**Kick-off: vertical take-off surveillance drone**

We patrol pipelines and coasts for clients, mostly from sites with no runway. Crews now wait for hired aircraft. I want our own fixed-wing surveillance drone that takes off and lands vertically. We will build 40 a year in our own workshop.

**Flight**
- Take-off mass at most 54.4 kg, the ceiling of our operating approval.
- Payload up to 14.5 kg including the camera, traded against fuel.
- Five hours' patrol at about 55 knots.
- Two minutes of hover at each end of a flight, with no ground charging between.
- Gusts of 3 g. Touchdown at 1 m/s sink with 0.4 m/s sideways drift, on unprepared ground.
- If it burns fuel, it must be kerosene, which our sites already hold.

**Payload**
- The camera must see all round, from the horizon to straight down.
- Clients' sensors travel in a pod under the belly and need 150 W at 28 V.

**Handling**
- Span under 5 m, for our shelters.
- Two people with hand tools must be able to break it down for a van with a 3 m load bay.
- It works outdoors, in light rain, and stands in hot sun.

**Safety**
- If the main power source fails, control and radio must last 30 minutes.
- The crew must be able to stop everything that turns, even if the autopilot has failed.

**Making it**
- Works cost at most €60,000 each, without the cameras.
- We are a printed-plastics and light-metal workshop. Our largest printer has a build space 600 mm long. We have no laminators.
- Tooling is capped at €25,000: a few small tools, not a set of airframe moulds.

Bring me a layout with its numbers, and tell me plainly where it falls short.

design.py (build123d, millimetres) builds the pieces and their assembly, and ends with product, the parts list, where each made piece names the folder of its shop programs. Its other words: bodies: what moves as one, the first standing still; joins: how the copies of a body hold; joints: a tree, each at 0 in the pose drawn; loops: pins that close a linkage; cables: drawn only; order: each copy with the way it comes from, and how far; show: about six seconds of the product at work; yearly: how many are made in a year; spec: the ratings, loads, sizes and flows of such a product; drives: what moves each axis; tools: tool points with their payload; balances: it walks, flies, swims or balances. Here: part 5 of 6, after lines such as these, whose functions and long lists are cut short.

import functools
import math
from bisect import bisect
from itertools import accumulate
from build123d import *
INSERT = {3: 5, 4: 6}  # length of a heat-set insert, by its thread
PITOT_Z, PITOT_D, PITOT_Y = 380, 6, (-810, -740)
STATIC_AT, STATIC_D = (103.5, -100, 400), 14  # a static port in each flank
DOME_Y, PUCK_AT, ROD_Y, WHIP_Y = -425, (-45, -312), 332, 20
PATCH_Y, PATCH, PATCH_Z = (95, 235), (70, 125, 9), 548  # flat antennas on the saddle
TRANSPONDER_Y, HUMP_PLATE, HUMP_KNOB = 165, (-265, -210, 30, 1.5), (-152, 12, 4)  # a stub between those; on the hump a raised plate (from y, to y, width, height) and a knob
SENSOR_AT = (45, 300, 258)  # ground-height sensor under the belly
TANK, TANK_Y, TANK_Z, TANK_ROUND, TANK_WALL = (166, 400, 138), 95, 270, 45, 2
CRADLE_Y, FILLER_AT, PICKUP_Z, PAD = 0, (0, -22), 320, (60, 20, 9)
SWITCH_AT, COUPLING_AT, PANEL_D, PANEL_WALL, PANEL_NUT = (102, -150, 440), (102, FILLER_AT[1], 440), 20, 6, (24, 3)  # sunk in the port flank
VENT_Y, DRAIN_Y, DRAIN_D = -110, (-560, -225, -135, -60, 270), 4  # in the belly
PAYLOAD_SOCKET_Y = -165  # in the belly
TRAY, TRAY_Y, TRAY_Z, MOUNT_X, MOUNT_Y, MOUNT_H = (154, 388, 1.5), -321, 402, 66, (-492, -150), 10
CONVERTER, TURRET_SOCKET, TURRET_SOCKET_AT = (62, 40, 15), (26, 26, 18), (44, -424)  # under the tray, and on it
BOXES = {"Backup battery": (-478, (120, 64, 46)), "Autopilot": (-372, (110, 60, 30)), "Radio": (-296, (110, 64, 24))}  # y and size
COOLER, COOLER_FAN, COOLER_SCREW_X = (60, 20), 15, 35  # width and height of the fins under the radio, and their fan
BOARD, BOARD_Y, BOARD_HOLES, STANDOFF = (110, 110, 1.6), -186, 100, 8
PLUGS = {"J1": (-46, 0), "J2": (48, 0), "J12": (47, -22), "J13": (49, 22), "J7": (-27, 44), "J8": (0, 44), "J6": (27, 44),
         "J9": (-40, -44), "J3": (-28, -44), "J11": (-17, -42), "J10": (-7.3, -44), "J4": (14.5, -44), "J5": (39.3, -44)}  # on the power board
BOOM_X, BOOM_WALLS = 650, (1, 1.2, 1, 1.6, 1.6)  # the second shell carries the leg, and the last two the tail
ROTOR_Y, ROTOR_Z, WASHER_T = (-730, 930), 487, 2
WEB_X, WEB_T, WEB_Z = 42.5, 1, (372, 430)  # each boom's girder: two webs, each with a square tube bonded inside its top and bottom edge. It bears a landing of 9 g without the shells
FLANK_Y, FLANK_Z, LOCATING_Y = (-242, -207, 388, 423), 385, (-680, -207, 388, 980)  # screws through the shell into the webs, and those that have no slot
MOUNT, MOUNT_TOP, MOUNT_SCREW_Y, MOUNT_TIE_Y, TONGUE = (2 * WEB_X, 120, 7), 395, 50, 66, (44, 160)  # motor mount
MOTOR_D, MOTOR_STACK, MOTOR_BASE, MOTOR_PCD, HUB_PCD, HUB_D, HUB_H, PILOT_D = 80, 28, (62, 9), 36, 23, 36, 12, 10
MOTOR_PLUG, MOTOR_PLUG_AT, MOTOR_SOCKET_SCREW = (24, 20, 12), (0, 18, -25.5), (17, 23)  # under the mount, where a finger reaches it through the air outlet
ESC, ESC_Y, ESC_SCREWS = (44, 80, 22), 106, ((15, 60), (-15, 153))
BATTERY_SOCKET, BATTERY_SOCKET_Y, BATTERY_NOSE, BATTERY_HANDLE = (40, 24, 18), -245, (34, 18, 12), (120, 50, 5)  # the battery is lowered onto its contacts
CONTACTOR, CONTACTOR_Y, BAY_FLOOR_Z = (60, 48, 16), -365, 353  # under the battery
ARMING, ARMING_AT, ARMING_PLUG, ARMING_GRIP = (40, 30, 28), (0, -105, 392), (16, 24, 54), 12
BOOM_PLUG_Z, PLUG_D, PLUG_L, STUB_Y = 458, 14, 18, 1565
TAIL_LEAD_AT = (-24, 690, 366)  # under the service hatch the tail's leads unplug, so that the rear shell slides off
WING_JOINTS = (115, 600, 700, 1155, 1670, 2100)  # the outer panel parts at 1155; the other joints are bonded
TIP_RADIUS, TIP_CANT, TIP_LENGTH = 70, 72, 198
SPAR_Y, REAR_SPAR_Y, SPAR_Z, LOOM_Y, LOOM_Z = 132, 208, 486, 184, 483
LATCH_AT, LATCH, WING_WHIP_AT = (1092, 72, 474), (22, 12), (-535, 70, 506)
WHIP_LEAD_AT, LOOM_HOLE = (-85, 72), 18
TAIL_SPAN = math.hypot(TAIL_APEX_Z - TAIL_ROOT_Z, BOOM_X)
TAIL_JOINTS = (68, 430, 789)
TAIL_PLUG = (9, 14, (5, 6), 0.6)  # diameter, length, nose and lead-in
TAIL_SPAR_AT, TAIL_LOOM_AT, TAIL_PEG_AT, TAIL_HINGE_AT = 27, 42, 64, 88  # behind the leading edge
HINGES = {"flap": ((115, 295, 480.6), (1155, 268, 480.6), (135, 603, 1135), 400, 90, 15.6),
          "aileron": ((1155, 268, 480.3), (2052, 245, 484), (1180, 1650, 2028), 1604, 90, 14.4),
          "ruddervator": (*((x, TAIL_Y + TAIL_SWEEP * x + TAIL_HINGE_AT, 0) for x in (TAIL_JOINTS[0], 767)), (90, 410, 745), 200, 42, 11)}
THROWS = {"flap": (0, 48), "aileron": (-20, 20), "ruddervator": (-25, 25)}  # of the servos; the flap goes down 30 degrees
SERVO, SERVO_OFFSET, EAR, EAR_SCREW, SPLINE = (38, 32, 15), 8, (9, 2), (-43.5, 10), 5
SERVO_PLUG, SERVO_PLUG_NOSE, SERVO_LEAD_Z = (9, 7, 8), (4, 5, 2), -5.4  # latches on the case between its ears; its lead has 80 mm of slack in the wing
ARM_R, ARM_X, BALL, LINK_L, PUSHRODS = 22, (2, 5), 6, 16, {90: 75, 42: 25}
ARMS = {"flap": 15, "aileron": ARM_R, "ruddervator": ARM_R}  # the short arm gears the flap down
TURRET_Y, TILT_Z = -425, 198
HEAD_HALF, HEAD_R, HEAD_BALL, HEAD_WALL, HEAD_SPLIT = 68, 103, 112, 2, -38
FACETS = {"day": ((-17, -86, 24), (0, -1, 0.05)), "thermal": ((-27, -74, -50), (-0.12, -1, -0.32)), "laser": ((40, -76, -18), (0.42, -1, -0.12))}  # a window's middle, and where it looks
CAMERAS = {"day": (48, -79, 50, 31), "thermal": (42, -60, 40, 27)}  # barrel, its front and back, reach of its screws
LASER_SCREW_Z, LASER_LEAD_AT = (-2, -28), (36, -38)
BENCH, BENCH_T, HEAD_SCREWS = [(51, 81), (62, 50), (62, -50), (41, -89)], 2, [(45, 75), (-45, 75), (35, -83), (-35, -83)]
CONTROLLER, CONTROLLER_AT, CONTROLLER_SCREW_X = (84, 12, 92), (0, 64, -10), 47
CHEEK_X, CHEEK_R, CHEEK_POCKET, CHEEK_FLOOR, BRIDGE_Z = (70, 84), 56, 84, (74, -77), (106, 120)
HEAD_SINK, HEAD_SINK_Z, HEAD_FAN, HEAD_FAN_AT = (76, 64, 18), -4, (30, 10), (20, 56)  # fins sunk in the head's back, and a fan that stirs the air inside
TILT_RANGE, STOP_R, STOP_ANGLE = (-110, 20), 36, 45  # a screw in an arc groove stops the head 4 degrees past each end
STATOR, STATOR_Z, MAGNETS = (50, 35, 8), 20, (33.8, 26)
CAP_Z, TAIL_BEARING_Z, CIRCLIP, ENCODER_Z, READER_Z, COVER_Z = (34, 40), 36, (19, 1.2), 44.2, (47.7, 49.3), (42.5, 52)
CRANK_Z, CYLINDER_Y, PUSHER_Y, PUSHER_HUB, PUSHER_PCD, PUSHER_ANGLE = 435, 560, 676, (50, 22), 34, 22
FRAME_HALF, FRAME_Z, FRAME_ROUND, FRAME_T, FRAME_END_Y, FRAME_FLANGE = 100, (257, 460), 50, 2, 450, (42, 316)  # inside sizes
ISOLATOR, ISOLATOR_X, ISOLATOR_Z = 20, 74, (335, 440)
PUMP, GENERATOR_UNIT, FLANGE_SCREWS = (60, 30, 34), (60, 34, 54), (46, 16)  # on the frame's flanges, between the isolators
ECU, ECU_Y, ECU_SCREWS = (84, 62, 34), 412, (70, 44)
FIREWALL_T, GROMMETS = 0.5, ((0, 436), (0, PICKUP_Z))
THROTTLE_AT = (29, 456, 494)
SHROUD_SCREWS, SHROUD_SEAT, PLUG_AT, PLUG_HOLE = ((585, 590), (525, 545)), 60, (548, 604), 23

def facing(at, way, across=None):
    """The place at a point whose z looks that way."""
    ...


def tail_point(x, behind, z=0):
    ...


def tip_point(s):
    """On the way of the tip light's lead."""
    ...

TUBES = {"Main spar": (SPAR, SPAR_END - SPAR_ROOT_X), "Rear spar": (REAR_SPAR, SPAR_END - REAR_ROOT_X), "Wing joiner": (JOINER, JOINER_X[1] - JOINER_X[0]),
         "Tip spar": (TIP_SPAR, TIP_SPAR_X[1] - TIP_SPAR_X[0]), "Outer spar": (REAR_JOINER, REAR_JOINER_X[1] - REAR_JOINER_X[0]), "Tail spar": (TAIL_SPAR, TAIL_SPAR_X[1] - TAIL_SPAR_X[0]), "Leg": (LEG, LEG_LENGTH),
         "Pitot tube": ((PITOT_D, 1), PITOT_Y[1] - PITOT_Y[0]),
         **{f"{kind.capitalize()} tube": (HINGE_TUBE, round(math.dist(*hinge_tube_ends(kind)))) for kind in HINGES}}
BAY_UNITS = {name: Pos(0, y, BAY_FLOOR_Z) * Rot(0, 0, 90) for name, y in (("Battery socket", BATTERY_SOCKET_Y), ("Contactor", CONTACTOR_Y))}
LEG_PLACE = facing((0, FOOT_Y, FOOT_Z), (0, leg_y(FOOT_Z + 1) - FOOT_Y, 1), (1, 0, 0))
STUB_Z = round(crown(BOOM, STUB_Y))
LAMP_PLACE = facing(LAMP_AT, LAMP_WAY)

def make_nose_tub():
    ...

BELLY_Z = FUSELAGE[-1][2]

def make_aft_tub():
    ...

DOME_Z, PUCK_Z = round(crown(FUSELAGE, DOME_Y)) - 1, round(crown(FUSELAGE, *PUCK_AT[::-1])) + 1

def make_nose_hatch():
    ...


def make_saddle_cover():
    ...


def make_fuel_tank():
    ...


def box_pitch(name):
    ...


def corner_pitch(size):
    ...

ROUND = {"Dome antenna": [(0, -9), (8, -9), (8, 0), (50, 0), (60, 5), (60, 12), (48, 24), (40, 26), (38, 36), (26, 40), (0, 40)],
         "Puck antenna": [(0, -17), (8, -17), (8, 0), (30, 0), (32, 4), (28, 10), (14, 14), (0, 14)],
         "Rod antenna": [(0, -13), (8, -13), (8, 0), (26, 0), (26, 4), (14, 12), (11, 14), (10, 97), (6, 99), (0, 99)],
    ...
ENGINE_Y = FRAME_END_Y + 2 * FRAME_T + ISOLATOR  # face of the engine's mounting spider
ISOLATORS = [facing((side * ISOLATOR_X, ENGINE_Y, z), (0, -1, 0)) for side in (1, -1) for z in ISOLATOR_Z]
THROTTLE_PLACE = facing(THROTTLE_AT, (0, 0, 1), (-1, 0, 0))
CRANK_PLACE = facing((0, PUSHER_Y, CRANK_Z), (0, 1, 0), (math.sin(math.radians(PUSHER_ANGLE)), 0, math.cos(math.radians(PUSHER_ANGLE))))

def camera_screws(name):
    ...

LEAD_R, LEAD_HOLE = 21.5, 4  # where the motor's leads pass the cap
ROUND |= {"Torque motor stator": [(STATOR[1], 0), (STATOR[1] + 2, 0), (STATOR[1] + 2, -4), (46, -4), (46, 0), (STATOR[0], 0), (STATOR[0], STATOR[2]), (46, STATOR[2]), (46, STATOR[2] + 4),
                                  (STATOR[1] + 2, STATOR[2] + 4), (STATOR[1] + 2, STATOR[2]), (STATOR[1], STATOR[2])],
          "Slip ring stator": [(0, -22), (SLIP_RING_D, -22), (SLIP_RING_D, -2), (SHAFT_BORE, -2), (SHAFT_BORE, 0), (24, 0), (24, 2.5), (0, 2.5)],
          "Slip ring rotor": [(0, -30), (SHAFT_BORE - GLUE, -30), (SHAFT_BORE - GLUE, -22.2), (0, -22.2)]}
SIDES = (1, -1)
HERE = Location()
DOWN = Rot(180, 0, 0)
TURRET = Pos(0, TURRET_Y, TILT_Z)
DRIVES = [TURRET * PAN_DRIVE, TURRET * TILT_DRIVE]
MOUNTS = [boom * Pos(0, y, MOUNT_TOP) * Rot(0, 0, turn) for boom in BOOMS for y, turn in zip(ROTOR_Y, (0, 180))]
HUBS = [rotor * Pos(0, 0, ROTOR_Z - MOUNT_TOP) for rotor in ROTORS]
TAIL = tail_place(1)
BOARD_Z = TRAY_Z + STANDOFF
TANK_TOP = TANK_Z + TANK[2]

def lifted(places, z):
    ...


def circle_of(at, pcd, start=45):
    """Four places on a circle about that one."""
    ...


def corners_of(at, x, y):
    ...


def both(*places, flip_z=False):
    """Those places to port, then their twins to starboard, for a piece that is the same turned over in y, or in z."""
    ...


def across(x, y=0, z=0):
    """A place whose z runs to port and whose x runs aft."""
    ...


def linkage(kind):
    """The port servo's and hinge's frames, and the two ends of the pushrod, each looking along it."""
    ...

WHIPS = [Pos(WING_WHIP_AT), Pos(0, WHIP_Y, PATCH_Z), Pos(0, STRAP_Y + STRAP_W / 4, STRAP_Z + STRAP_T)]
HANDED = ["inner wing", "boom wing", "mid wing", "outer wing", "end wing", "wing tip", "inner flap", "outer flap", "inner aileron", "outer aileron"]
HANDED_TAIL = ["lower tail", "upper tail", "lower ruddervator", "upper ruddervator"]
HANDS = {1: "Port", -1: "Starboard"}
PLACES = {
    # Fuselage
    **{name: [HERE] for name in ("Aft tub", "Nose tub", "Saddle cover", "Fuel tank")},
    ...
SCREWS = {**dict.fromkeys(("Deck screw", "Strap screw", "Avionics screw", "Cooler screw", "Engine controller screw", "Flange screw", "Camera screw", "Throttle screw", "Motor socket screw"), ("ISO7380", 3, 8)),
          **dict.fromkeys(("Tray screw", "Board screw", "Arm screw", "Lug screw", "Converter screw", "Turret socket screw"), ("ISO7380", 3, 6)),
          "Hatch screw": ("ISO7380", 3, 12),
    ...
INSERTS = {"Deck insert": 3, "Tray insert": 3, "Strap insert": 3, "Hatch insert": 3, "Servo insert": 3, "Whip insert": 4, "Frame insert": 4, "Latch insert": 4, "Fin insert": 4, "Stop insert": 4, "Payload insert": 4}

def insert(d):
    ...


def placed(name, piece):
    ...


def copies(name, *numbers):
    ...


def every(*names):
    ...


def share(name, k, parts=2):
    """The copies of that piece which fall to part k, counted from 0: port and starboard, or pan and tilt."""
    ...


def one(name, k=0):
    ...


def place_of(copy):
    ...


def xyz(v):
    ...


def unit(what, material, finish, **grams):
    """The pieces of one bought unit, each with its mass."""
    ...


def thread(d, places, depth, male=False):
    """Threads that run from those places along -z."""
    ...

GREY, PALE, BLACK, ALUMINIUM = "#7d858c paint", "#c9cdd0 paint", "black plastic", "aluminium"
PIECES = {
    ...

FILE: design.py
    **unit("keyed push-pull socket, 4 poles and 2 coax, 14 mm", "PBT", BLACK, Tail_lead_socket=5),
    **unit("keyed push-pull plug, 4 poles and 2 coax, 14 mm", "PBT", BLACK, Tail_lead_plug=5),
    **unit("keyed push-pull socket in a box 26 x 26 x 18, 4 poles 3 A and Ethernet", "PBT", BLACK, Turret_socket=12),
    **unit("keyed push-pull plug, 4 poles 3 A and Ethernet, 14 mm", "PBT", BLACK, Turret_plug=5),
    **unit("latching servo plug, 3 poles", "PBT", BLACK, Servo_plug=0.6),
    **unit("slotted spring pin ISO 8752 2 x 12", "spring steel", "blackened steel", Flap_pin=0.2),
    **unit("keyed floating blind-mate socket, 4 crimp poles and 1 coax, 9 mm", "PBT", BLACK, Tail_socket=1.5),
    **unit("keyed floating blind-mate plug, 4 crimp poles and 1 coax, 9 mm", "PBT", BLACK, Tail_plug=1.5),
    **unit("sealed servo actuator 15 mm, 9 to 32 V, metal gears, absolute encoder, 3 N m, with three ears and a receptacle", ALUMINIUM, "black anodised aluminium", Servo_case=40, Servo_output=1.8),
    **unit("aluminium servo arm 22 mm, splined, M3", ALUMINIUM, ALUMINIUM, Servo_arm=2),
    **unit("aluminium servo arm 15 mm, splined, M3", ALUMINIUM, ALUMINIUM, Flap_arm=1.5),
    **unit("ball link M3, ball 6 mm", "steel", "blackened steel", Link_end=2, Link_ball=0.6),
    **unit("self-lubricating polymer bush 6.1 x 8 x 6", "PA6-GF30", BLACK, Hinge_bush=0.2),
    **unit("frameless brushless torque motor 5008, 28 V, 0.25 N m lasting and 0.7 N m peak", "steel and copper", "copper", Torque_motor_stator=62, Torque_motor_rotor=22),
    **unit("sealed thin section bearing 30 x 42 x 7, radial, 2.9 kN", "bearing steel 100Cr6", "steel", Main_bearing_inner_ring=10, Main_bearing_outer_ring=16),
    **unit("shaft circlip DIN 471 20 x 1.2, groove 19 x 1.3", "spring steel", "blackened steel", Circlip=1.3),
    **unit("magnetic encoder ring 34, bore 20", "steel", "blackened steel", Encoder_ring=8),
    **unit("ring-shaped motor driver 28 V 3 A with CAN and 17 bit absolute encoder reader", "FR4", "green plastic", Drive_board=9),
    **unit("capsule slip ring 12.5 mm, 8 ways of 2 A and 100 Mbit/s Ethernet", "PBT", BLACK, Slip_ring_stator=9, Slip_ring_rotor=3),
    **unit("zoom camera block 30 x, 12 V 4 W", ALUMINIUM, "black anodised aluminium", Day_camera=330),
    **unit("cooled thermal camera core with lens, 12 V 9 W", ALUMINIUM, "black anodised aluminium", Thermal_camera=420),
    **unit("laser rangefinder module 12 V 2 W", ALUMINIUM, "black anodised aluminium", Rangefinder=60),
    **unit("gimbal controller with gyros, video encoder, Ethernet and CAN, 28 V 12 W", ALUMINIUM, ALUMINIUM, Head_controller=130),
    **unit("coated glass window 64 x 2", "glass", "#10141c glass", Day_window=15),
    **unit("germanium window 59 x 55 x 2", "germanium", "#10141c glass", Thermal_window=28),
    **unit("coated glass window 42 x 74 x 2", "glass", "#10141c glass", Laser_window=13),
    **{f"{bearing} bearing {race_} ring": {"bought": f"BEARING {number}"} for bearing, number in (("Tail", 6804), ("Idle", 6802)) for race_ in ("inner", "outer")},  # sealed ones
    **{name: {"bought": f"{standard} {'M' * (standard != 'TAPPING')}{d}x{length}"} for name, (standard, d, length) in SCREWS.items()},
    **{name: {"bought": f"INSERT M{d}x{INSERT[d]}"} for name, d in INSERTS.items()},
    "Wing pushrod": {"bought": f"ROD M3x{PUSHRODS[90]}"},
    "Tail pushrod": {"bought": f"ROD M3x{PUSHRODS[42]}"},
    "Antenna nut": {"bought": "ISO4035 M8"},
    "Tail nut": {"bought": "ISO4032 M3"},
    "Link nut": {"bought": "ISO4035 M3"},
    "Whip nut": {"bought": "ISO4035 M4"},
    "Clinch nut": {"bought": "CLINCH M4"},  # the hardened kind, which takes in 7075
    "Standoff": {"bought": f"STANDOFF M3x{STANDOFF}"},
}

THREADS = {
    "Engine": thread(6, ISOLATORS, 20) + thread(4, both(*(across(SHROUD_SEAT, *at) for at in SHROUD_SCREWS)), 10) + thread(3, lifted(PLACES["Throttle screw"], -EAR[1]), 10),
    "Crankshaft": thread(5, circle_of(HERE, PUSHER_PCD), 13),
    "Engine controller": thread(3, corners_of(DOWN, *ECU_SCREWS), 8),
    **{name: thread(3, corners_of(DOWN, *box_pitch(name)) + [Pos(side * COOLER_SCREW_X, 0, 0) * DOWN for side in SIDES if name == "Radio"], 8) for name in BOXES},
    **{name: thread(3, corners_of(DOWN, *FLANGE_SCREWS), 8) for name in ("Fuel pump", "Generator controller")},
    **{name: thread(3, corners_of(DOWN, *corner_pitch(size)), 8) for name, size in (("Backup converter", CONVERTER), ("Turret socket", TURRET_SOCKET))},
    "Tray mount": thread(3, [HERE], 5, True) + thread(3, [Pos(0, 0, MOUNT_H)], 6),
    **{name: thread(ROUND[name][1][0], [HERE], -ROUND[name][1][1], True) for name in ("Dome antenna", "Puck antenna", "Rod antenna", "Whip antenna")},
    "Lift motor stator": thread(4, circle_of(DOWN, MOTOR_PCD), MOTOR_BASE[1]),
    "Lift motor bell": thread(4, circle_of(Pos(0, 0, ROTOR_Z - MOUNT_TOP), HUB_PCD), 8),
    "Servo output": thread(3, [across(ARM_X[1])], 7),
    **{name: thread(PANEL_D, [HERE], -ROUND[name][row][1], True) for name, row in (("Main switch", 1), ("Refuel coupling", 3), ("Payload socket", 1))},
    "Panel nut": thread(PANEL_D, [Pos(0, 0, PANEL_NUT[1])], PANEL_NUT[1]),
    **{name: thread(3, [across(ARM_X[1], 0, ARMS[kind])], ARM_X[1] - ARM_X[0]) for name, kind in (("Flap arm", "flap"), ("Servo arm", "aileron"))},
    "Link end": thread(3, [across(LINK_L)], 9),
    **{piece: thread(3, [facing((x, HEAD_SPLIT - BENCH_T, z), (0, 1, 0)) for x, z in camera_screws(name)], 7) for name, piece in zip(FACETS, ("Day camera", "Thermal camera", "Rangefinder"))},
}
for name, threads in THREADS.items():
    PIECES[name]["threads"] = threads
PIECES["Muffler"] |= {"material": "stainless steel 304", "finish": "stainless steel"}
PIECES["Grommet"]["flexible"] = True
for name, (standard, _, _) in SCREWS.items():
    PIECES[name]["finish"] = "stainless steel"
    if standard != "TAPPING":
        PIECES[name]["bought"] += " with thread lock"
for name in ("Crankshaft", "Servo output"):
    PIECES[name] |= {"material": "steel", "finish": "blackened steel"}


def joined(how, first, *others):
    return [[first, other, how] for other in others]


def chain(how, *pieces):
    return [[a, b, how] for a, b in zip(pieces, pieces[1:])]


def paired(how, firsts, seconds):
    return [[a, b, how] for a, b in zip(firsts, seconds, strict=True)]


def handed(k, *pieces):
    return [one(f"{HANDS[SIDES[k]]} {piece}") for piece in pieces]


SURFACES = {"flap": ("inner flap", "outer flap"), "aileron": ("inner aileron", "outer aileron"), "ruddervator": ("lower ruddervator", "upper ruddervator")}
ARM_COPIES = [copy for k in (0, 1) for copy in share("Flap arm", k) + share("Servo arm", k)]  # in the order of the servos
LUGS = ("inner wing", "boom wing", "mid wing", "outer wing", "outer wing", "end wing", "lower tail", "lower tail", "upper tail")  # what carries each bush

def side_joins(k):
    inner, boom, mid, outer, end, tip, lower, upper, cone = handed(k, *HANDED[:6], *HANDED_TAIL[:2], "tail cone")
    bay, saddle, rear, points = one("Battery bay", k), one("Boom saddle", k), one("Boom rear", k), share("Hardpoint", k)
    return [
        *chain("glue", inner, boom, mid), *chain("glue", outer, end, tip, one("Tip light", k)), *joined("glue", mid, one("Latch plate", k)),
        *joined("glue", "Torsion box-1", boom, *points, *share("Spar block", k)), *joined("glue", one("Main spar", k), *share("Spar block", k)), *joined("glue", one("Rear spar", k), *points[1:]),
        *paired("glue", share("Loom sleeve", k), points),
        *joined("glue", one("Wing joiner", k), outer, one("Tip spar", k)), *joined("glue", one("Outer spar", k), outer),  # at the root rib; the shells slide on the tubes beyond it
        *paired("glue", (mid, outer, boom, rear, cone, lower, cone), [one(name, k) for name in ("Panel socket", "Panel plug", "Boom plug", "Tail lead socket", "Tail socket", "Tail plug", "Tail nut")]),
        *chain("glue", saddle, one("Socket cushion", k), one("Boom socket", k)),
        *paired("glue", share("Flap rib", k), handed(k, *SURFACES["flap"])), *paired("press", share("Flap rib", k), share("Flap pin", k)), *joined("press", one("Flap tube", k), *share("Flap pin", k)),
        *paired("press", share("Servo insert", k), (inner, outer, lower)),
        *paired("glue", share("Hinge bush", k), handed(k, *LUGS)),
        *chain("glue", *handed(k, *SURFACES["aileron"])), *chain("glue", *handed(k, *SURFACES["ruddervator"])),
        *chain("glue", one("Tail spar", k), lower, upper),
        *paired("glue", share("Horn", k), handed(k, *(SURFACES[kind][0] for kind in HINGES))),
        *paired("press", ARM_COPIES[3 * k:3 * k + 3], copies("Servo output")[3 * k:3 * k + 3]),  # on splines, which the arm's screw secures
        *chain("glue", rear, cone, one("Stub antenna", k)),
        *paired("glue", share("Boom chord", k), [web for web in share("Boom web", k) for _ in WEB_Z]),
        *joined("glue", bay, one("Leg fairing", k)), *joined("glue", one("Leg", k), one("Foot", k)),
        *joined("press", one("Arming socket", k), one("Arming plug", k)),  # its spring contacts grip the plug
        *paired("press", share("Motor socket", k), share("Motor plug", k)), *joined("press", one("Tail lead socket", k), one("Tail lead plug", k)),  # and so do these, with a latch
        *paired("glue", share("Boom beam", k) * 2, share("Boom post", k)), *paired("glue", copies("Fuselage beam"), share("Wing post", k)), *joined("glue", one("Lift battery", k), *share("Battery pad", k), *share("Battery shim", k)),
        *paired("press", share("Clinch nut", k), [web for web in share("Boom web", k) for _ in FLANK_Y]),
        *paired("press", share("Hatch insert", k), [bay] * 2 + [rear] * 2),
        *joined("press", upper, *share("Strap insert", k)), *joined("press", outer, one("Latch insert", k)), *joined("press", one("Fin", k), one("Fin insert", k)),
    ]


def drive_joins(k):
    shaft, housing, cap = (one(f"Drive {name}", k) for name in ("shaft", "housing", "cap"))
    return [*joined("glue", shaft, one("Main bearing inner ring", k), one("Tail bearing inner ring", k), one("Torque motor rotor", k), one("Encoder ring", k)),
            *joined("snap", shaft, one("Circlip", k)), *joined("glue", housing, one("Main bearing outer ring", k), one("Torque motor stator", k)),
            *joined("glue", cap, one("Tail bearing outer ring", k), one("Lead sleeve", k)), *joined("glue", one("Drive cover", k), one("Drive board", k))]


JOINS = [
    *joined("glue", "Aft tub-1", "Nose tub-1", "Firewall-1", "Height sensor-1", *every("Static port", "Beam sleeve")), *joined("glue", "Nose tub-1", "Pitot tube-1", "Nose lamp-1"),
    *joined("weld", "Fuel tank-1", *every("Filler", "Fuel pickup")), *paired("glue", copies("Fuselage beam"), copies("Tank pad")), *joined("snap", "Firewall-1", *copies("Grommet")),
    *joined("glue", "Saddle cover-1", *every("Patch antenna", "Transponder antenna")), *joined("glue", "Wing centre-1", "Torsion box-1"),
    *paired("press", every("Servo case", "Turret socket"), every("Servo plug", "Turret plug")),  # spring contacts and a latch
    *paired("press", copies("Deck insert"), ["Nose tub-1"] * 4 + ["Aft tub-1"] * 4 + ["Wing centre-1"] * 2), *paired("press", copies("Tray insert"), ["Nose tub-1"] * 2 + ["Aft tub-1"] * 2),
    *joined("press", "Aft tub-1", *every("Frame insert", "Payload insert")), *paired("press", copies("Whip insert"), ("Starboard inner wing-1", "Saddle cover-1")),
    *joined("press", "Tray-1", *copies("Standoff")), *joined("press", "Yoke-1", "Stop insert-1"),
    *joined("press", "Engine-1", "Plug cap-1"), *joined("press", "Throttle spindle-1", "Servo output-7"),  # a spring clip on the spark plug, and a spline
    *joined("glue", "Head front-1", *every("Day window", "Thermal window", "Laser window")), *joined("glue", "Head rear-1", "Idle bearing outer ring-1", "Head gasket-1", "Head heat sink-1"),
    *joined("glue", "Trunnion-1", "Idle bearing inner ring-1"), *joined("glue", "Drive cover-1", "Slip ring stator-1"), *joined("glue", "Drive shaft-1", "Slip ring rotor-1"),
    *(join for k in (0, 1) for join in side_joins(k) + drive_joins(k)),
]

SHAFT_SIDE = ("Drive shaft", "Main bearing inner ring", "Tail bearing inner ring", "Torque motor rotor", "Circlip", "Encoder ring")
HOUSING_SIDE = ("Drive housing", "Drive cap", "Lead sleeve", "Drive cover", "Main bearing outer ring", "Tail bearing outer ring", "Torque motor stator", "Drive board", "Cap screw", "Housing screw")
ROTOR_NAMES = [f"{hand.lower()} {end} rotor" for hand in HANDS.values() for end in ("front", "rear")]
BLADES = ("Clockwise rotor-1", "Anticlockwise rotor-1", "Anticlockwise rotor-2", "Clockwise rotor-2")
CONTROLS = [(f"{HANDS[side].lower()} {kind}", kind, k, 3 * k + n) for k, side in enumerate(SIDES) for n, kind in enumerate(HINGES)]  # name, kind, side, servo


def hinge(name, on, at, axis, span=None):
    return {"name": name, "type": "hinge", "on": on, "moves": name, "at": xyz(at), "axis": xyz(axis), **({"range": list(span)} if span else {})}


def hinge_pins(kind, k):
    return share("Flap pin", k) if kind == "flap" else [one("Hinge screw", 2 * k + (kind == "ruddervator"))]


def control_axis(servo):
    """A positive turn about it lowers the trailing edge of a flap or aileron, and raises a ruddervator's."""
    return place_of(one("Servo case", servo)).x_dir * (1 if servo > 2 else -1)


BODIES = {
    "airframe": ["Aft tub-1"],
    **{name: [one("Lift motor bell", k), BLADES[k], one("Rotor washer", k), *share("Rotor screw", k, 4)] for k, name in enumerate(ROTOR_NAMES)},
    "pusher": every("Crankshaft", "Pusher propeller", "Pusher washer", "Pusher screw"),
    "throttle": ["Throttle spindle-1", "Servo output-7"],
    "main switch": ["Switch barrel-1"],
    "turret pan": every("Yoke", "Stop insert", "Stop screw", *SHAFT_SIDE, "Shaft screw", "Slip ring rotor", "Trunnion", "Trunnion screw", "Idle bearing inner ring", "Cheek cover", "Cheek screw"),
    "turret tilt": every("Head front", "Head rear", "Head screw", "Day window", "Thermal window", "Laser window", "Optical bench", "Day camera", "Thermal camera", "Rangefinder", "Camera screw",
                         "Head controller", "Head controller screw", "Head heat sink", "Head fan", "Fan screw", "Head gasket", "Trim weight", "Trim screw", "Idle bearing outer ring") + [copy for name in HOUSING_SIDE for copy in share(name, 1)],
}
JOINTS = [
    *(hinge(name, "airframe", hub.position, (0, 0, 1)) for name, hub in zip(ROTOR_NAMES, HUBS)),
    hinge("pusher", "airframe", CRANK_PLACE.position, (0, 1, 0)),
    hinge("throttle", "airframe", THROTTLE_AT, (1, 0, 0), (0, 80)),
    hinge("main switch", "airframe", SWITCH_AT, (1, 0, 0), (0, 90)) | {"holds_by": ["Main switch-1", "Switch barrel-1"]},
    hinge("turret pan", "airframe", DRIVES[0].position, (0, 0, 1)),
    hinge("turret tilt", "turret pan", TURRET.position, (-1, 0, 0), TILT_RANGE),
]
DRIVEN = [
    *({"joint": name, "by": [one("Lift motor stator", k), one("Lift motor bell", k)], "rated": 6.3, "peak": 8.5, "speed": 5200 * 6} for k, name in enumerate(ROTOR_NAMES)),
    {"joint": "pusher", "by": ["Engine-1", "Crankshaft-1"], "rated": 5.2, "peak": 5.2, "speed": 5500 * 6},
    {"joint": "throttle", "by": ["Servo case-7", "Servo output-7"], "rated": 1.2, "peak": 3, "speed": 300},
    *({"joint": f"turret {name}", "by": [one("Torque motor stator", k), one("Torque motor rotor", k)], "rated": 0.25, "peak": 0.7, "speed": 120} for k, name in enumerate(("pan", "tilt"))),
]
LOOPS = []
for name, kind, k, n in CONTROLS:
    axis, (near, far) = control_axis(n), share("Link end", n, 6)
    BODIES[f"{name} servo"] = [one("Servo output", n), ARM_COPIES[n], one("Arm screw", n), one("Link ball", 2 * n), one("Link screw", 2 * n)]
    BODIES[f"{name} pushrod"] = [near, far, one("Tail pushrod", k) if kind == "ruddervator" else one("Wing pushrod", n - k), *share("Link nut", n, 6)]
    BODIES[name] = [*handed(k, *SURFACES[kind]), one(f"{kind.capitalize()} tube", k), *hinge_pins(kind, k), *share("Flap rib", k) * (kind == "flap"), one("Horn", n), one("Link ball", 2 * n + 1), one("Link screw", 2 * n + 1)]
    JOINTS += [hinge(f"{name} servo", "airframe", place_of(one("Servo case", n)).origin, axis, THROWS[kind]),
               hinge(f"{name} pushrod", f"{name} servo", place_of(near).origin, axis),
               hinge(name, "airframe", place_of(one("Horn", n)).origin, axis)]
    LOOPS.append({"between": [f"{name} pushrod", name], "at": xyz(place_of(far).origin), "axis": xyz(axis)})
    DRIVEN.append({"joint": f"{name} servo", "by": [one("Servo case", n), one("Servo output", n)], "rated": 1.2, "peak": 3, "speed": 300})


# ---------------------------------------------------------------- Order of assembly

ABOVE, BELOW, AHEAD, ASTERN = (0, 0, 1), (0, 0, -1), (0, -1, 0), (0, 1, 0)


def put(pieces, way=None, travel=0):
    return [{"put": [pieces] if isinstance(pieces, str) else list(pieces), **({"from": xyz(way), "travel": travel} if way else {})}]


def moved(pieces, *moves):
    return [{**put(pieces)[0], "path": [xyz(move) for move in moves]}]


def axial(pieces, travel=30):
    """Each along its own z; those that are parallel go in one step."""
    ways = {}
    for copy in pieces:
        ways.setdefault(tuple(xyz(place_of(copy).z_dir * math.copysign(1, travel))), []).append(copy)
    return [step for way, alike in ways.items() for step in put(alike, way, abs(travel))]


def group(name, *steps):
    return [{"group": name, "steps": [step for some in steps for step in some]}]


def surface_steps(k, n):
    """Bushes, surfaces and hinge tube of flap, aileron or ruddervator n on side k, then its servo and pushrod."""
    name, kind, _, servo = CONTROLS[3 * k + n]
    frame = place_of(ARM_COPIES[servo])
    outward, out, aft = frame.x_dir, frame.z_dir, place_of(one("Horn", servo)).x_dir * -1
    first, second = handed(k, *SURFACES[kind])
    tube, (near, far), (near_ball, far_ball) = f"{kind.capitalize()} tube", share("Link end", servo, 6), share("Link ball", servo, 6)
    rod, along = BODIES[f"{name} pushrod"][2], place_of(near).x_dir
    bushes, apart, ribs = zip(share("Hinge bush", servo, 6), (1, -1, -1)), kind == "flap", share("Flap rib", k)
    return [*(step for bush, way in bushes for step in moved(bush, outward * 12 * way, aft * 150)),
            *group(f"{name} with horn", put(first), put(one("Horn", servo), out, 40), put(ribs[0] if apart else second, outward, 30)),
            *(group(f"{name} with rib", put(second), put(ribs[1], -outward, 30)) if apart else []),
            *(step for piece in [f"@{name} with horn"] + [f"@{name} with rib"] * apart for step in moved(piece, aft * 14, Vector(ASTERN) * 150)),
            *put(one(tube, k), outward * (1 if kind == "flap" else -1), TUBES[tube][1] + 50), *axial(hinge_pins(kind, k) + [one("Servo insert", servo)]),
            *group(f"{name} servo with arm", put([one("Servo case", servo), one("Servo output", servo)]), put(ARM_COPIES[servo], outward, 15), axial([one("Arm screw", servo)], 15),
                   put(one("Servo plug", servo), -outward, 20)), *put(f"@{name} servo with arm", out, 60),
            *put(one("Servo cover", servo), out, 50), *axial(share("Servo screw", servo, 6) + [one("Lug screw", servo)], 50),
            *group(f"{name} link", put(rod), axial(share("Link nut", servo, 6), -20), put([near, near_ball], -along, 20), put([far, far_ball], along, 20)), *put(f"@{name} link", outward, 20), *axial(share("Link screw", servo, 6), 20)]


def wing_steps(k):
    out = Vector(SIDES[k], 0, 0)
    (inner, boom, mid), points = handed(k, *HANDED[:3]), [f"@hardpoint {3 * k + n}" for n in (1, 2, 3)]
    return [*put(points[0], out, 650), *put(inner, out, 610), *put(boom, out, 120), *put(points[1], out, 110), *put(points[2], out, 60),
            *group(f"main spar {k + 1}", put(one("Main spar", k)), put(one("Spar block", 2 * k + 1), -out, 240), put(one("Spar block", 2 * k), -out, 40)),
            *put(f"@main spar {k + 1}", out, 260), *put(one("Rear spar", k), out, 110), *put(mid, out, 490),
            *put(one("Panel socket", k), out, 30), *put(one("Boom plug", k), BELOW, 30), *put(one("Latch plate", k), BELOW, 20), *surface_steps(k, 0)]


def panel_steps(k):
    out, (outer, end, tip) = Vector(SIDES[k], 0, 0), handed(k, *HANDED[3:6])
    return group(f"{HANDS[SIDES[k]].lower()} outer panel", put(outer), put(one("Wing joiner", k), -out, 380), put(one("Tip spar", k), out, 280), put(one("Outer spar", k), out, 620), put(end, out, 460), put(tip, out, 30),
                 axial([one("Tip light", k), one("Latch insert", k)]), put(one("Panel plug", k), -out, 110), surface_steps(k, 1))


def tail_steps(k):
    span, (lower, upper) = place_of(one("Tail spar", k)).z_dir, handed(k, *HANDED_TAIL[:2])
    return group(f"{HANDS[SIDES[k]].lower()} tail", put(lower), put(one("Tail plug", k), -span, 30), put(one("Tail spar", k), span, 430), put(upper, span, 360), axial(share("Strap insert", k)), surface_steps(k, 2))


def boom_steps(k):
    hand, (port_web, starboard_web), (cone,) = HANDS[SIDES[k]].lower(), share("Boom web", k), handed(k, "tail cone")
    leg, span, mounts = Plane(LEG_PLACE).z_dir, place_of(one("Tail spar", k)).z_dir, (2 * k, 2 * k + 1)
    return [*tail_steps(k),
            *group(f"{hand} boom's second web", put(starboard_web), axial(share("Clinch nut", 2 * k + 1, 4), 10), put(share("Boom chord", 2 * k + 1, 4), (1, 0, 0), 20)),
            *(step for m in mounts for step in group(f"{ROTOR_NAMES[m]} mount", put(one("Motor mount", m)), put(one("Motor controller", m), ABOVE, 20), axial(share("Controller screw", m, 4), 40),
                                                       put(one("Motor socket", m), BELOW, 20), axial(share("Motor socket screw", m, 4), 40))),
            *group(f"{hand} fin", put(one("Fin", k)), axial([one("Fin insert", k)])),
            *group(f"{hand} boom's rear", put(one("Boom rear", k)), moved(one("Tail lead socket", k), (0, -30, 0), (24, 0, 0), (0, 0, 130)), put(cone, ASTERN, 30)),
            *group(f"{hand} boom's socket", put(one("Boom socket", k)), put(one("Socket cushion", k), BELOW, 20)),
            *group(f"{hand} boom", put(port_web), axial(share("Clinch nut", 2 * k, 4), 10), put(share("Boom chord", 2 * k, 4), (-1, 0, 0), 20), put(share("Boom beam", k), (-1, 0, 0), 20), axial(share("Web screw", 2 * k, 4)),
                   put(f"@{hand} boom's second web", (-1, 0, 0), 20), axial(share("Web screw", 2 * k + 1, 4)),
                   put(one("Boom saddle", k), ASTERN, 1080), put(one("Battery bay", k), AHEAD, 770), axial(share("Flank sleeve", k)), axial(share("Flank screw", k)),
                   put(f"@{ROTOR_NAMES[mounts[0]]} mount", AHEAD, 250), put(f"@{ROTOR_NAMES[mounts[1]]} mount", ASTERN, 320), axial(share("Tie screw", k)),
                   put(one("Boom nose", k), AHEAD, 200), put(f"@{hand} boom's rear", ASTERN, 510), axial(share("Mount sleeve", k)), axial(share("Mount screw", k)), moved(one("Tail lead plug", k), (0, -30, 0), (24, 0, 0), (0, 0, 130)),
                   put([one("Lift motor stator", mounts[0]), one("Lift motor bell", mounts[0])], ABOVE, 90), put([one("Lift motor stator", mounts[1]), one("Lift motor bell", mounts[1])], ABOVE, 90),
                   axial(share("Motor screw", k), 80), *(moved(one("Motor plug", m), place_of(one("Motor plug", m)).y_dir * -11, (0, 0, -50)) for m in mounts), axial(share("Well screw", k)),
                   put(share("Boom post", k) + [one("Stub antenna", k)], ABOVE, 60), put(f"@{hand} boom's socket", ABOVE, 50),
                   put(one("Leg fairing", k), -leg, 40), axial(share("Fairing screw", k), 80), put(one("Leg", k), -leg, 120), axial([one("Leg screw", k)], 50), put(one("Foot", k), -leg, 30), put(f"@{hand} fin", BELOW, 90), axial([one("Fin screw", k), *share("Fin flange screw", k)], 50),
                   axial(share("Hatch insert", k)), put([one(name, k) for name in ("Arming socket", *BAY_UNITS)], ABOVE, 120), axial(share("Arming socket screw", k) + share("Bay screw", k), 120),
                   put(one("Tail socket", k), span, 30), axial([one("Tail nut", k)]), put(f"@{hand} tail", span, 70), axial([one("Tail pin", k)], 40))]


def drive_steps(k):
    name, up = ("pan", "tilt")[k], Plane(DRIVES[k]).z_dir
    return [*group(f"{name} cover", put(one("Drive cover", k)), put(one("Drive board", k), -up, 20)),
            *group(f"{name} drive", put(one("Drive housing", k)), put([one("Main bearing inner ring", k), one("Main bearing outer ring", k)], -up, 20), put(one("Drive shaft", k), -up, 55),
                   put(one("Torque motor rotor", k), up, 35), put(one("Torque motor stator", k), up, 40), put(one("Drive cap", k), up, 25), put(one("Lead sleeve", k), up, 15),
                   put([one("Tail bearing inner ring", k), one("Tail bearing outer ring", k)], up, 20), put(one("Circlip", k), up, 15), put(one("Encoder ring", k), up, 15),
                   put(f"@{name} cover", up, 20), axial(share("Cap screw", k)))]


def turret_steps():
    return [*drive_steps(0), *drive_steps(1),
            *group("cameras", put("Optical bench-1"), put("Day camera-1", AHEAD, 100), put("Thermal camera-1", AHEAD, 90), put("Rangefinder-1", AHEAD, 50), axial(copies("Camera screw"), 100),
                   axial(copies("Head fan")), axial(copies("Fan screw"))),
            *group("face", put("Head front-1"), axial(every("Day window", "Thermal window", "Laser window"))),
            *group("head", put("Head rear-1"), axial(copies("Head heat sink"), 40), put("Head controller-1", AHEAD, 120), axial(copies("Head controller screw"), 120), axial(copies("Trim weight"), 120), axial(copies("Trim screw"), 120),
                   put(every("Idle bearing inner ring", "Idle bearing outer ring"), (-1, 0, 0), 20), moved("@tilt drive", (-12, 0, 0), (0, -90, 0)), axial(share("Housing screw", 1)),
                   put("Head gasket-1", AHEAD, 20), put("@cameras", AHEAD, 100), put("@face", AHEAD, 60), axial(copies("Head screw"), 120)),
            *group("turret", put("@pan drive"), put(every("Slip ring stator", "Slip ring rotor"), ABOVE, 40), put("Turret plate-1", BELOW, 20), axial(share("Housing screw", 0)),
                   put("Yoke-1", BELOW, 20), axial(share("Shaft screw", 0), 190), axial(copies("Stop insert")), put("@head", BELOW, 170), axial(share("Shaft screw", 1)), axial(copies("Stop screw")), put("Trunnion-1", (-1, 0, 0), 30),
                   axial(copies("Trunnion screw")), axial(copies("Cheek cover")), axial(copies("Cheek screw")), put(every("Turret gasket", "Turret cushion"), ABOVE, 60))]


def engine_steps():
    return [*group("engine", put(every("Engine", "Crankshaft", "Throttle spindle", "Muffler")), moved(["Servo case-7", "Servo output-7"], (3.2, 0, 0), (0, 0, 150)), axial(copies("Throttle screw"), 150), put("Servo plug-7", (1, 0, 0), 20),
                   put("Shroud-1", ABOVE, 150), axial(copies("Shroud screw"), 50), put("Plug cap-1", (-1, 0, 0), 70)),
            *group("engine module", put("Engine frame-1"), put("Engine controller-1", ABOVE, 240), axial(copies("Engine controller screw")), axial(every("Fuel pump", "Generator controller"), 120),
                   axial(copies("Flange screw")), axial(copies("Engine isolator"), -20), put("@engine", ASTERN, 60), axial(copies("Rebound cushion"), 120), axial(copies("Isolator screw"), 140))]


ORDER = [
    *(step for k in range(6) for step in group(f"hardpoint {k + 1}", put(one("Hardpoint", k)), axial(share("Loom sleeve", k, 6)))),
    *group("wing", put("Wing centre-1"), put("Torsion box-1", (1, 0, 0), 820), wing_steps(0), wing_steps(1), axial(copies("Deck insert", 9, 10) + ["Whip insert-1"])),
    *panel_steps(0), *panel_steps(1), *boom_steps(0), *boom_steps(1), *turret_steps(), *engine_steps(),
    *(step for k in (0, 1) for step in group(f"battery {k + 1}", put(one("Lift battery", k)), axial(share("Battery pad", k) + share("Battery shim", k), 20))),
    *group("tank", put("Fuel tank-1"), axial(every("Filler", "Fuel pickup"), 50)),
    *group("avionics", put("Tray-1"), axial(copies("Standoff"), -20), put(every(*BOXES), ABOVE, 20), axial(copies("Avionics screw")), axial(copies("Radio cooler")), axial(copies("Cooler screw"), 50),
           axial(every("Backup converter", "Turret socket")), axial(every("Converter screw", "Turret socket screw")),
           put("Power board-1", ABOVE, 50), axial(copies("Board screw"), 50)),
    *group("saddle", put("Saddle cover-1"), axial(every("Patch antenna", "Transponder antenna") + ["Whip insert-2"])),
    *group("hatch", put("Nose hatch-1"), put(every("Dome antenna", "Puck antenna"), ABOVE, 40), axial(copies("Antenna nut", 1, 2), 120)),
    *group("strap", put("Apex strap-1"), put("Whip antenna-3", ABOVE, 20), axial(copies("Whip nut"))),
    *put("Aft tub-1"), *put("Nose tub-1", AHEAD, 30), *axial(copies("Deck insert")[:8] + every("Frame insert", "Payload insert", "Static port")), *axial(copies("Payload screw")),
    *axial(copies("Tray insert"), 120), *axial(copies("Turret bush"), 170), *axial(copies("Payload socket")), *put("Panel nut-3", ABOVE, 220),
    *put("Pitot tube-1", AHEAD, 50), *axial(every("Nose lamp", "Height sensor", "Rod antenna")), *axial(["Antenna nut-3"], 220),
    *put(every("Refuel coupling"), (1, 0, 0), 40), *put(every("Main switch", "Switch barrel"), (1, 0, 0), 40), *moved(copies("Panel nut", 1, 2), (-30, 0, 0), (0, 0, 80)),
    *put("@tank", ABOVE, 220), *put(copies("Tank pad"), ABOVE, 80), *put(copies("Fuselage beam"), ABOVE, 80), *axial(copies("Beam sleeve")), *axial(copies("Beam screw")),
    *put("Firewall-1", ASTERN, 20), *put(copies("Grommet"), ASTERN, 20),
    *axial(copies("Turret sleeve"), 170), *axial(copies("Tray mount"), 110), *put("@avionics", ABOVE, 130), *axial(copies("Tray screw"), 100),
    *put("@turret", BELOW, 150), *axial(copies("Turret screw"), 170), *axial(copies("Turret plug"), 80),
    *put("@engine module", ASTERN, 40), *axial(copies("Frame screw")), *put(copies("Wing post"), ABOVE, 60), *put("@wing", ABOVE, 220), *axial(copies("Wing bolt"), 120),
    *put("@port boom", BELOW, 30), *axial(share("Boom bolt", 0), 120), *put("@starboard boom", BELOW, 30), *axial(share("Boom bolt", 1), 120),
    *put("@strap", ABOVE, 40), *axial(copies("Strap screw")), *put("@port outer panel", (1, 0, 0), 280), *put("@starboard outer panel", (-1, 0, 0), 280), *axial(copies("Latch screw")),
    *put("@saddle", ABOVE, 100), *put("@hatch", ABOVE, 100), *axial(copies("Deck screw"), 120), *axial(copies("Whip antenna", 1, 2)),
    *put("@battery 1", ABOVE, 110), *put("@battery 2", ABOVE, 110), *put(every("Battery hatch", "Service hatch"), ABOVE, 40), *axial(copies("Hatch screw")),
    *put(BLADES, ABOVE, 30), *axial(copies("Rotor washer")), *axial(copies("Rotor screw")), *put("Pusher propeller-1", ASTERN, 40), *axial(copies("Pusher washer")), *axial(copies("Pusher screw"), 50),
    *put(copies("Arming plug"), ABOVE, 60),
]


# ---------------------------------------------------------------- Cables and hoses

def run(d, *corners, finish="black rubber", bodies=None):
    """A cable along straight lengths, with a bend at each corner; bodies: what carries each length, if not the airframe."""
    corners = [Vector(corner) for corner in corners]
    ways = [(b - a).normalized() for a, b in zip(corners, corners[1:])]
    bends = [0, *(3.3 * d * max(math.tan(math.radians(a.get_angle(b)) / 2), 0.3) for a, b in zip(ways, ways[1:])), 0]
    points = []
    for k, way in enumerate(ways):
        a, b = corners[k] + way * bends[k], corners[k + 1] - way * bends[k + 1]
        points += [[bodies[k] if bodies else "airframe", xyz(at), xyz(way)] for at in ((a, b) if (b - a).dot(way) > 1 else ((a + b) / 2,))]
    return {"d": d, "finish": finish, "through": points}


def flipped(side, *corners):
    return [(side * at.X, at.Y, at.Z) for at in map(Vector, corners)]


def from_plug(name, z, dx=0, dy=0):
    """Up from that plug of the power board."""
    x, y = PLUGS[name]
    return [(x + dx, BOARD_Y + y + dy, BOARD_Z + BOARD[2]), (x + dx, BOARD_Y + y + dy, z)]


def onto_box(name, x, dy, z):
    """Down onto the lid of that unit on the tray."""
    y, size = BOXES[name]
    return [(x, y + dy, z), (x, y + dy, TRAY_Z + TRAY[2] + size[2])]


def servo_lead(kind, *before):
    """The last corners of a port servo's lead."""
    return [(linkage(kind)[0] * Pos(x, -SERVO_OFFSET, SERVO_LEAD_Z)).position for x in (*before, -SERVO[0] - SERVO_PLUG[0])]


def in_tail(x, behind, z=0):
    return (TAIL * Pos(tail_point(x, behind, z))).position


def side_cables(side):
    trunk, boom = 448, side * BOOM_X
    socket, floor = (boom, LOOM_Y), 360.5
    front, rear = (y + way * (ESC_Y + ESC[1] / 2) for y, way in zip(ROTOR_Y, SIDES))
    esc_z, (_, arming_y, arming_z), (lead_x, lead_y, lead_z) = MOUNT_TOP + 11, ARMING_AT, TAIL_LEAD_AT
    (socket_front, socket_back), (switch_front, switch_back) = ((y - size[0] / 2, y + size[0] / 2) for y, size in ((BATTERY_SOCKET_Y, BATTERY_SOCKET), (CONTACTOR_Y, CONTACTOR)))

    def in_boom(*corners):
        return [(boom + x, y, z) for x, y, z in corners]

    def into_wing(dx, dy, z):
        x = PLUGS["J6"][0] + dx
        return flipped(side, *from_plug("J6", trunk, dx), (x, LOOM_Y + dy, trunk), (x, LOOM_Y + dy, z))

    def from_socket(dx, dy, z):
        return [(socket[0] + dx, socket[1] + dy, BOOM_PLUG_Z - PLUG_L), (socket[0] + dx, socket[1] + dy, z)]

    def under_mount(dx, dz):
        """From the tail's socket aft, beneath the rear motor."""
        return in_boom((lead_x + dx, lead_y + PLUG_L, lead_z + dz), (lead_x + dx, 1010, lead_z + dz), (lead_x + dx + 10, 1090, lead_z + dz + 42))

    def coax(x, z, dx):
        """From the radio through the wing to the boom's plug."""
        y = LOOM_Y - 5
        return run(2, *flipped(side, *onto_box("Radio", x, 12, 457)[::-1], (x, y, 457), (x, y, z)), (socket[0] + dx, y, z), (socket[0] + dx, y, plug_top))

    def into_tail(dy):
        return [(BOOM_X + 6, 1340, in_tail(-6, TAIL_LOOM_AT).Z), *(in_tail(x, TAIL_LOOM_AT + dy) for x in (-6, TAIL_JOINTS[0] - TAIL_PLUG[1]))]

    plug_top, tail_plug = BOOM_PLUG_Z + PLUG_L, TAIL_JOINTS[0] + TAIL_PLUG[1]
    cables = [
        run(4, *into_wing(0, 0, SPAR_Z - 4), *flipped(side, (900, LOOM_Y, SPAR_Z - 4), (1050, LOOM_Y, SPAR_Z), (WING_JOINTS[3] - PLUG_L, LOOM_Y, SPAR_Z))),
        run(4, *into_wing(-4.5, -1, 489), (socket[0], LOOM_Y - 1, 489), (socket[0], LOOM_Y - 1, plug_top - 1)),
        run(3, *into_wing(4, 4.5, 481), *flipped(side, (290, LOOM_Y + 4.5, 481), *servo_lead("flap", -65))),
        run(3, *flipped(side, (WING_JOINTS[3] + PLUG_L, LOOM_Y, SPAR_Z - 2), (1510, LOOM_Y, SPAR_Z - 2), *servo_lead("aileron", -62))),
        run(3, *flipped(side, (WING_JOINTS[3] + PLUG_L, LOOM_Y, SPAR_Z + 2), (1900, LOOM_Y, SPAR_Z + 1), (2060, LOOM_Y, SPAR_Z), (WING_JOINTS[-1] - 1, LOOM_Y, SPAR_Z),
                        *(tip_point(s) for s in (20, 50, 80, 120, 160, TIP_LENGTH - 4.5)))),
        run(3, *from_socket(-2, -3.5, floor), *in_boom((-2, 120, floor), (-26, 0, floor), (-26, -485, floor), (-17, -525, esc_z), (-17, front, esc_z))),
        run(4, *from_socket(2, -3, floor + 4.8), *in_boom((2, 120, floor + 4.8), (-21, 0, floor + 4.8), (-21, switch_back, floor + 4.8))),
        run(3, *in_boom((0, switch_back, floor + 4.8), (0, socket_front, floor + 4.8))),
        run(3, *from_socket(3, 2, 398), *in_boom((3, 600, 398), (-16, 740, esc_z), (-16, rear, esc_z))),
        run(5, *from_socket(-2, 2, 390), *in_boom((-2, 480, 390), (lead_x, 620, lead_z), (lead_x, lead_y - PLUG_L, lead_z))),
        run(3, *under_mount(0, -2.5), *flipped(side, *into_tail(0))),
        run(3, *flipped(side, in_tail(tail_plug, TAIL_LOOM_AT), in_tail(tail_plug + 22, TAIL_LOOM_AT), *servo_lead("ruddervator", -62))),
        coax(36, 487, 0),
        run(2, *under_mount(-2, 2), (boom - side * 16, 1200, 410), (boom - side * 16, 1490, 410), (boom, 1530, 420), (boom, STUB_Y, 420), (boom, STUB_Y, STUB_Z - 10)),
    ]
    if side > 0:  # the whip on the apex
        stud = WHIPS[2].position
        cables += [coax(40, 484, -3), run(2, *under_mount(2, 2), *into_tail(-1.5)),
                   run(2, *(in_tail(x, TAIL_LOOM_AT - 1.5) for x in (tail_plug, 130)), in_tail(150, TAIL_LOOM_AT, 2), in_tail(TAIL_SPAN, TAIL_LOOM_AT, 2), (0, stud.Y, stud.Z - 16), stud - (0, 0, 6))]
    cables += [run(8, *in_boom((7.5, socket_back, floor), (7.5, arming_y, floor), (7.5, arming_y, arming_z)), finish="red rubber"),
               run(8, *in_boom((-7.5, arming_y, arming_z), (-7.5, arming_y, floor), (-7.5, -150, floor), (-16.5, -205, floor), (-16.5, switch_back, floor)), finish="red rubber"),
               run(8, *in_boom((-7.5, socket_front, floor), (-7.5, switch_back, floor)))]
    for x, colour in ((0, "red rubber"), (7.5, "black rubber")):
        cables += [run(6.5, *in_boom((2 * x - 7.5, switch_front, floor), (2 * x - 7.5, -485, floor), (2 * x - 7.5, -525, esc_z), (2 * x - 7.5, front, esc_z)), finish=colour),
                   run(6.5, *in_boom((x + 8, switch_back, floor), (x + 8, -315, floor), (x + 16.5, -280, floor), (x + 16.5, 560, floor), (x - 4, 680, floor), (x - 4, 735, esc_z), (x - 4, rear, esc_z)), finish=colour)]
    return cables


def motor_leads(mount):
    """Three phases and the position sensor's lead: from the motor through the mount to its plug, and from the socket to the controller."""
    (_, y, z), long, high = MOTOR_PLUG_AT, MOTOR_PLUG[1], MOTOR_BASE[1] / 2
    return [run(d, *((mount * Pos(x, *at)).position for at in way)) for x, d in ((-7.5, 4.5), (-2.5, 4.5), (2.5, 4.5), (7.5, 3))
            for way in (((-math.sqrt((MOTOR_BASE[0] / 2) ** 2 - x * x), high), (-46, high), (-46, z), (y - long, z)), ((y + long, z), (ESC_Y - 20, z), (ESC_Y - 20, 0)))]


def turret_cables():
    def within(frame, *corners):
        return [(frame * Pos(corner)).position for corner in corners]

    pan, tilt, face = "turret pan", "turret tilt", CONTROLLER_AT[1] - CONTROLLER[1] / 2
    channel = BRIDGE_Z[0] + 6.5
    return [
        *(run(d, *within(TURRET, (0, y, BRIDGE_Z[1] + COVER_Z[1] - 30), (0, y, channel), (75.5, y, channel), (75.5, y, 39), (80.5, y, 25), (80.5, y, 0), (72, y, 0), (12 + y, y, 0), (12 + y, face, 0)),
              finish=colour, bodies=[pan] * 6 + [tilt] * 2) for d, y, colour in ((3, -2.8, "black rubber"), (3, 0.4, "blue rubber"), (2, 3.2, "yellow rubber"))),  # power, Ethernet and CAN
        run(2, *within(TURRET, (HEAD_FAN_AT[0] - HEAD_FAN[0] / 2, -33, HEAD_FAN_AT[1]), (-6, -33, HEAD_FAN_AT[1]), (-6, 10, HEAD_FAN_AT[1]), (24, 44, 26), (24, face, 26)), bodies=[tilt] * 4),
        *(run(3, *within(TURRET, (FACETS[name][0][0], back, FACETS[name][0][2]), (FACETS[name][0][0], face, FACETS[name][0][2])), bodies=[tilt]) for name, (_, _, back, _) in CAMERAS.items()),
        run(3, *within(TURRET, (LASER_LEAD_AT[0], HEAD_SPLIT - BENCH_T, LASER_LEAD_AT[1]), (LASER_LEAD_AT[0], face, LASER_LEAD_AT[1])), bodies=[tilt]),
        run(3, *within(DRIVES[1], (0, -18, READER_Z[1]), (0, -18, 62), (-18, -18, 62)), *within(TURRET, (8, face, -22)), bodies=[tilt] * 3),
        *(run(3, *within(drive, (0, LEAD_R, STATOR_Z + STATOR[2] + 4), (0, LEAD_R, READER_Z[0])), bodies=[body]) for drive, body in zip(DRIVES, ("airframe", tilt))),
    ]

def fuselage_cables():
    ecu_top, hole_z, slip_top = FRAME_Z[0] + ECU[2], GROMMETS[0][1], DRIVES[0].position.Z + COVER_Z[1]
    (plug_y, plug_z), neck_z, sump_z = PLUG_AT, TANK_TOP + 13, TANK_Z + TANK_WALL + 4
    lamp, throttle = Plane(LAMP_PLACE), THROTTLE_PLACE * Pos(-SERVO[0] - SERVO_PLUG[0], -SERVO_OFFSET, -SERVO_LEAD_Z)
    unit_low, unit_top = (sum(ISOLATOR_Z) / 2 + way * PUMP[0] / 2 for way in (-1, 1))
    pump_side, generator_side, socket_top = ISOLATOR_X - PUMP[1] / 2, GENERATOR_UNIT[1] / 2 - ISOLATOR_X, BELLY_Z + 1 - ROUND["Payload socket"][0][1]
    radio_y, fan_z, under_tray = BOXES["Radio"][0], TRAY_Z + TRAY[2] - COOLER[1] - COOLER_FAN / 2, TRAY_Z - CONVERTER[2] / 2
    (turret_x, turret_y), plug_top, beside_tray = TURRET_SOCKET_AT, TRAY_Z + TRAY[2] + TURRET_SOCKET[2] + PLUG_L, TRAY[0] / 2 + 6

    def to_switch(dy, dz, x):
        """Into the back of the main switch."""
        return [(at, SWITCH_AT[1] + dy, SWITCH_AT[2] + dz) for at in (x, SWITCH_AT[0] + ROUND["Main switch"][0][1])]

    def aft(lane, z, x, dz, y):
        """Over the tank, then through the firewall's upper grommet as far as y."""
        return [(lane, -90, z), (lane, 270, z), (x, 340, hole_z + dz), (x, y, hole_z + dz)]

    def from_converter(y, z):
        """Out from under the tray, and up beside it."""
        return [(CONVERTER[0] / 2, y, under_tray), (beside_tray, y, under_tray), (beside_tray, y, z)]

    def into_turret_socket(x, z, high):
        return [(x, turret_y + 9, z), (x, turret_y + 9, TRAY_Z + high), (turret_x - TURRET_SOCKET[0] / 2, turret_y + 9, TRAY_Z + high)]

    def from_payload_socket(dx, y, z):
        """Up the starboard flank, beside the tray."""
        return [(dx, PAYLOAD_SOCKET_Y, socket_top), (dx, PAYLOAD_SOCKET_Y, 310), (-81, y, 340), (-81, y, z)]

    return [
        run(6, *from_plug("J1", 456), *aft(-10, 456, -3.3, 2.2, 385), (-68, 405, 442), (-68, 405, unit_top), finish="red rubber"),
        run(6, *onto_box("Backup battery", -52, 0, 466)[::-1], (-56, -200, 466), *aft(-17, 450, 3.3, 2.2, 398), (-80, 418, 442), (-80, 418, unit_top), finish="red rubber"),
        run(6, (generator_side, 440, 410), (-18, 440, 410), (-18, ENGINE_Y + 4, 410)),
        run(4, *from_plug("J8", 444), *aft(0, 444, -3.4, -3.4, 392), (-8, 392, ecu_top)),
        run(3, *to_switch(6, 0, 56)[::-1], *aft(56, 444, 3.6, -3.4, 392), (20, 392, ecu_top)),
        run(3, (-34, 400, ecu_top), (-34, 400, 322), (-66, 408, 336), (-66, 408, unit_low)),
        run(3, (34, 400, ecu_top), (34, 400, 322), (66, 428, 336), (66, 428, unit_low)),
        run(3, *onto_box("Autopilot", 25, 20, 460)[::-1], (25, 40, 460), (25, 120, 454), (25, 304, 454), (25, 304, PICKUP_Z + 5), (8, 297, PICKUP_Z)),
        run(7, *((x, *COUPLING_AT[1:]) for x in (84, 68)), *((x, FILLER_AT[1], neck_z) for x in (35, 19)), finish="yellow rubber"),
        run(5, (0, FILLER_AT[1] - 19, neck_z), (0, VENT_Y, neck_z), (0, VENT_Y, BELLY_Z + 2), finish="yellow rubber"),
        run(5, (0, 255, PICKUP_Z), (0, 235, PICKUP_Z), (0, 200, sump_z), (0, 120, sump_z), finish="yellow rubber"),
        run(5, (0, TANK_Y + TANK[1] / 2 + 18, PICKUP_Z), (0, 392, PICKUP_Z), (26, 442, 372), (pump_side, 442, 372), finish="yellow rubber"),
        run(5, (pump_side, 442, 404), (0, 442, 404), (0, ENGINE_Y + 4, 404), finish="yellow rubber"),
        run(6, (-34, 428, ecu_top), (-34, 428, 430), (-69, 428, 490), (-69, 428, plug_z), (-69, plug_y - 56, plug_z), finish="red rubber"),
        run(4, (18, 428, ecu_top), (18, 428, 415), (18, ENGINE_Y + 4, 415)),
        run(3, throttle.position, throttle.position + (13, 0, 0), throttle.position + (13, -40, 0), (86, 406, 440), (34, 412, 390), (34, 412, ecu_top)),
        run(4, *from_converter(BOARD_Y - 6, 450), (PLUGS["J2"][0], BOARD_Y, 450), from_plug("J2", 450)[0], finish="red rubber"),
        run(4, *from_converter(BOARD_Y + 6, 464), (54, SWITCH_AT[1] - 20, 474), (54, SWITCH_AT[1], 474), *to_switch(0, 6, 54), finish="red rubber"),
        run(4, *to_switch(0, -6, 58)[::-1], (58, -420, 468), *onto_box("Backup battery", 30, 0, 468), finish="red rubber"),
        run(3, *from_plug("J12", 440), *to_switch(-6, 0, 62)),
        run(3, *from_plug("J11", 470), *onto_box("Backup battery", -24, 0, 470), finish="red rubber"),
        run(6, *from_plug("J4", 456), *onto_box("Autopilot", PLUGS["J4"][0], 15, 456)),
        run(4, *from_plug("J5", 446), *onto_box("Radio", 28, 24, 446)),
        run(2, (COOLER[0] / 2, radio_y + 20, fan_z), (beside_tray + 5, radio_y + 20, fan_z), (beside_tray + 5, radio_y + 20, 430), (beside_tray + 5, BOARD_Y + PLUGS["J13"][1], 430), *from_plug("J13", 430)[::-1]),
        run(3, *onto_box("Radio", 0, -20, 448)[::-1], *onto_box("Autopilot", 0, 22, 448), finish="blue rubber"),
        run(4, *from_plug("J3", 452), (PLUGS["J3"][0], -385, 452), *into_turret_socket(9, 452, 7)),
        run(4, *onto_box("Radio", 16, -28, 448)[::-1], (24, -370, 448), (24, -398, 448), *into_turret_socket(16, 448, 14), finish="blue rubber"),
        *(run(4, (turret_x, turret_y + dy, plug_top), (turret_x, turret_y + dy, 458), (x, TURRET_Y - 3 + dy, 458), (x, TURRET_Y - 3 + dy, slip_top + 2.5), finish=colour)
          for x, dy, colour in ((-3, -2.5, "black rubber"), (4, 2.5, "blue rubber"))),
        run(3, (turret_x - 4, turret_y, plug_top), (turret_x - 4, turret_y, 453), (1.2, TURRET_Y + 7, 453), (1.2, TURRET_Y + 7, 397), (1.2, TURRET_Y + 18, 385), (1.2, TURRET_Y + 18, slip_top - 2.7)),  # the pan drive's power
        run(2, (-2.5, TURRET_Y + 1, slip_top + 2.5), (-2.5, TURRET_Y + 1, slip_top + 11), (-1.6, TURRET_Y + 18, slip_top + 11), (-1.6, TURRET_Y + 18, slip_top - 2.7), finish="yellow rubber"),  # and its CAN pair
        run(4, *from_payload_socket(-3, BOARD_Y + PLUGS["J9"][1], 444), *from_plug("J9", 444)[::-1], finish="red rubber"),
        run(4, *from_payload_socket(3, radio_y, 446), *onto_box("Radio", -44, 0, 446), finish="blue rubber"),
        *(run(4, *flipped(side, (STATIC_AT[0] - 14, *STATIC_AT[1:]), (72, *STATIC_AT[1:]), (72, STATIC_AT[1], 457), (72, -300, 457), *onto_box("Autopilot", 44, -10, 457)), finish="clear") for side in SIDES),
        run(2.5, *onto_box("Radio", 20, -20, 530)[::-1], (0, DOME_Y, 530), (0, DOME_Y, DOME_Z - 11)),
        run(2.5, *onto_box("Autopilot", PUCK_AT[0], 15, 510)[::-1], (*PUCK_AT, 510), (*PUCK_AT, PUCK_Z - 17)),
        *(run(2.5, *onto_box("Radio", x, 20, 526)[::-1], (0, y, 526), (0, y, PATCH_Z - deep)) for x, y, deep in ((-18, PATCH_Y[0], 7), (-22, TRANSPONDER_Y, 8), (-26, PATCH_Y[1], 7), (-14, WHIP_Y, 6))),
        run(2.5, *onto_box("Radio", -40, 20, 442)[::-1], (-40, 200, 442), (-20, 304, 442), (-20, 304, 284), (0, ROD_Y, 284), (0, ROD_Y, BELLY_Z + 14)),
        run(2, *onto_box("Radio", -46, 20, 452)[::-1], (-46, -80, 452), (WHIP_LEAD_AT[0], 0, 452), (*WHIP_LEAD_AT, 452), (*WHIP_LEAD_AT, SPAR_Z), (*WING_WHIP_AT[:2], SPAR_Z), (*WING_WHIP_AT[:2], 500)),
        run(2.5, *onto_box("Autopilot", 45, 20, 442)[::-1], (45, 305, 442), (45, 305, 290), (*SENSOR_AT[:2], 280), (*SENSOR_AT[:2], SENSOR_AT[2] + 12)),
        run(4, (0, PITOT_Y[1], PITOT_Z), (0, -690, PITOT_Z), (12, -560, 466), *onto_box("Autopilot", 12, -20, 466), finish="clear"),
        run(3, *(lamp.origin - lamp.z_dir * deep for deep in (9, 40)), (-12, -560, 475), (-12, -300, 475), *from_plug("J10", 475)[::-1]),
    ]


CABLES = [*fuselage_cables(), *side_cables(1), *side_cables(-1), *(cable for mount in MOUNTS for cable in motor_leads(mount)), *turret_cables()]


if __name__ == "__main__":
    assembly = Compound(children=[
        *placed("Aft tub", make_aft_tub()),  # Aft tub
        *placed("Nose tub", make_nose_tub()),  # Nose tub
        *placed("Saddle cover", make_saddle_cover()),  # Saddle cover
        *placed("Fuel tank", make_fuel_tank()),  # Fuel tank
        *placed("Nose hatch", make_nose_hatch()),  # Nose hatch
        *placed("Deck insert", insert(INSERTS["Deck insert"])),  # Deck insert
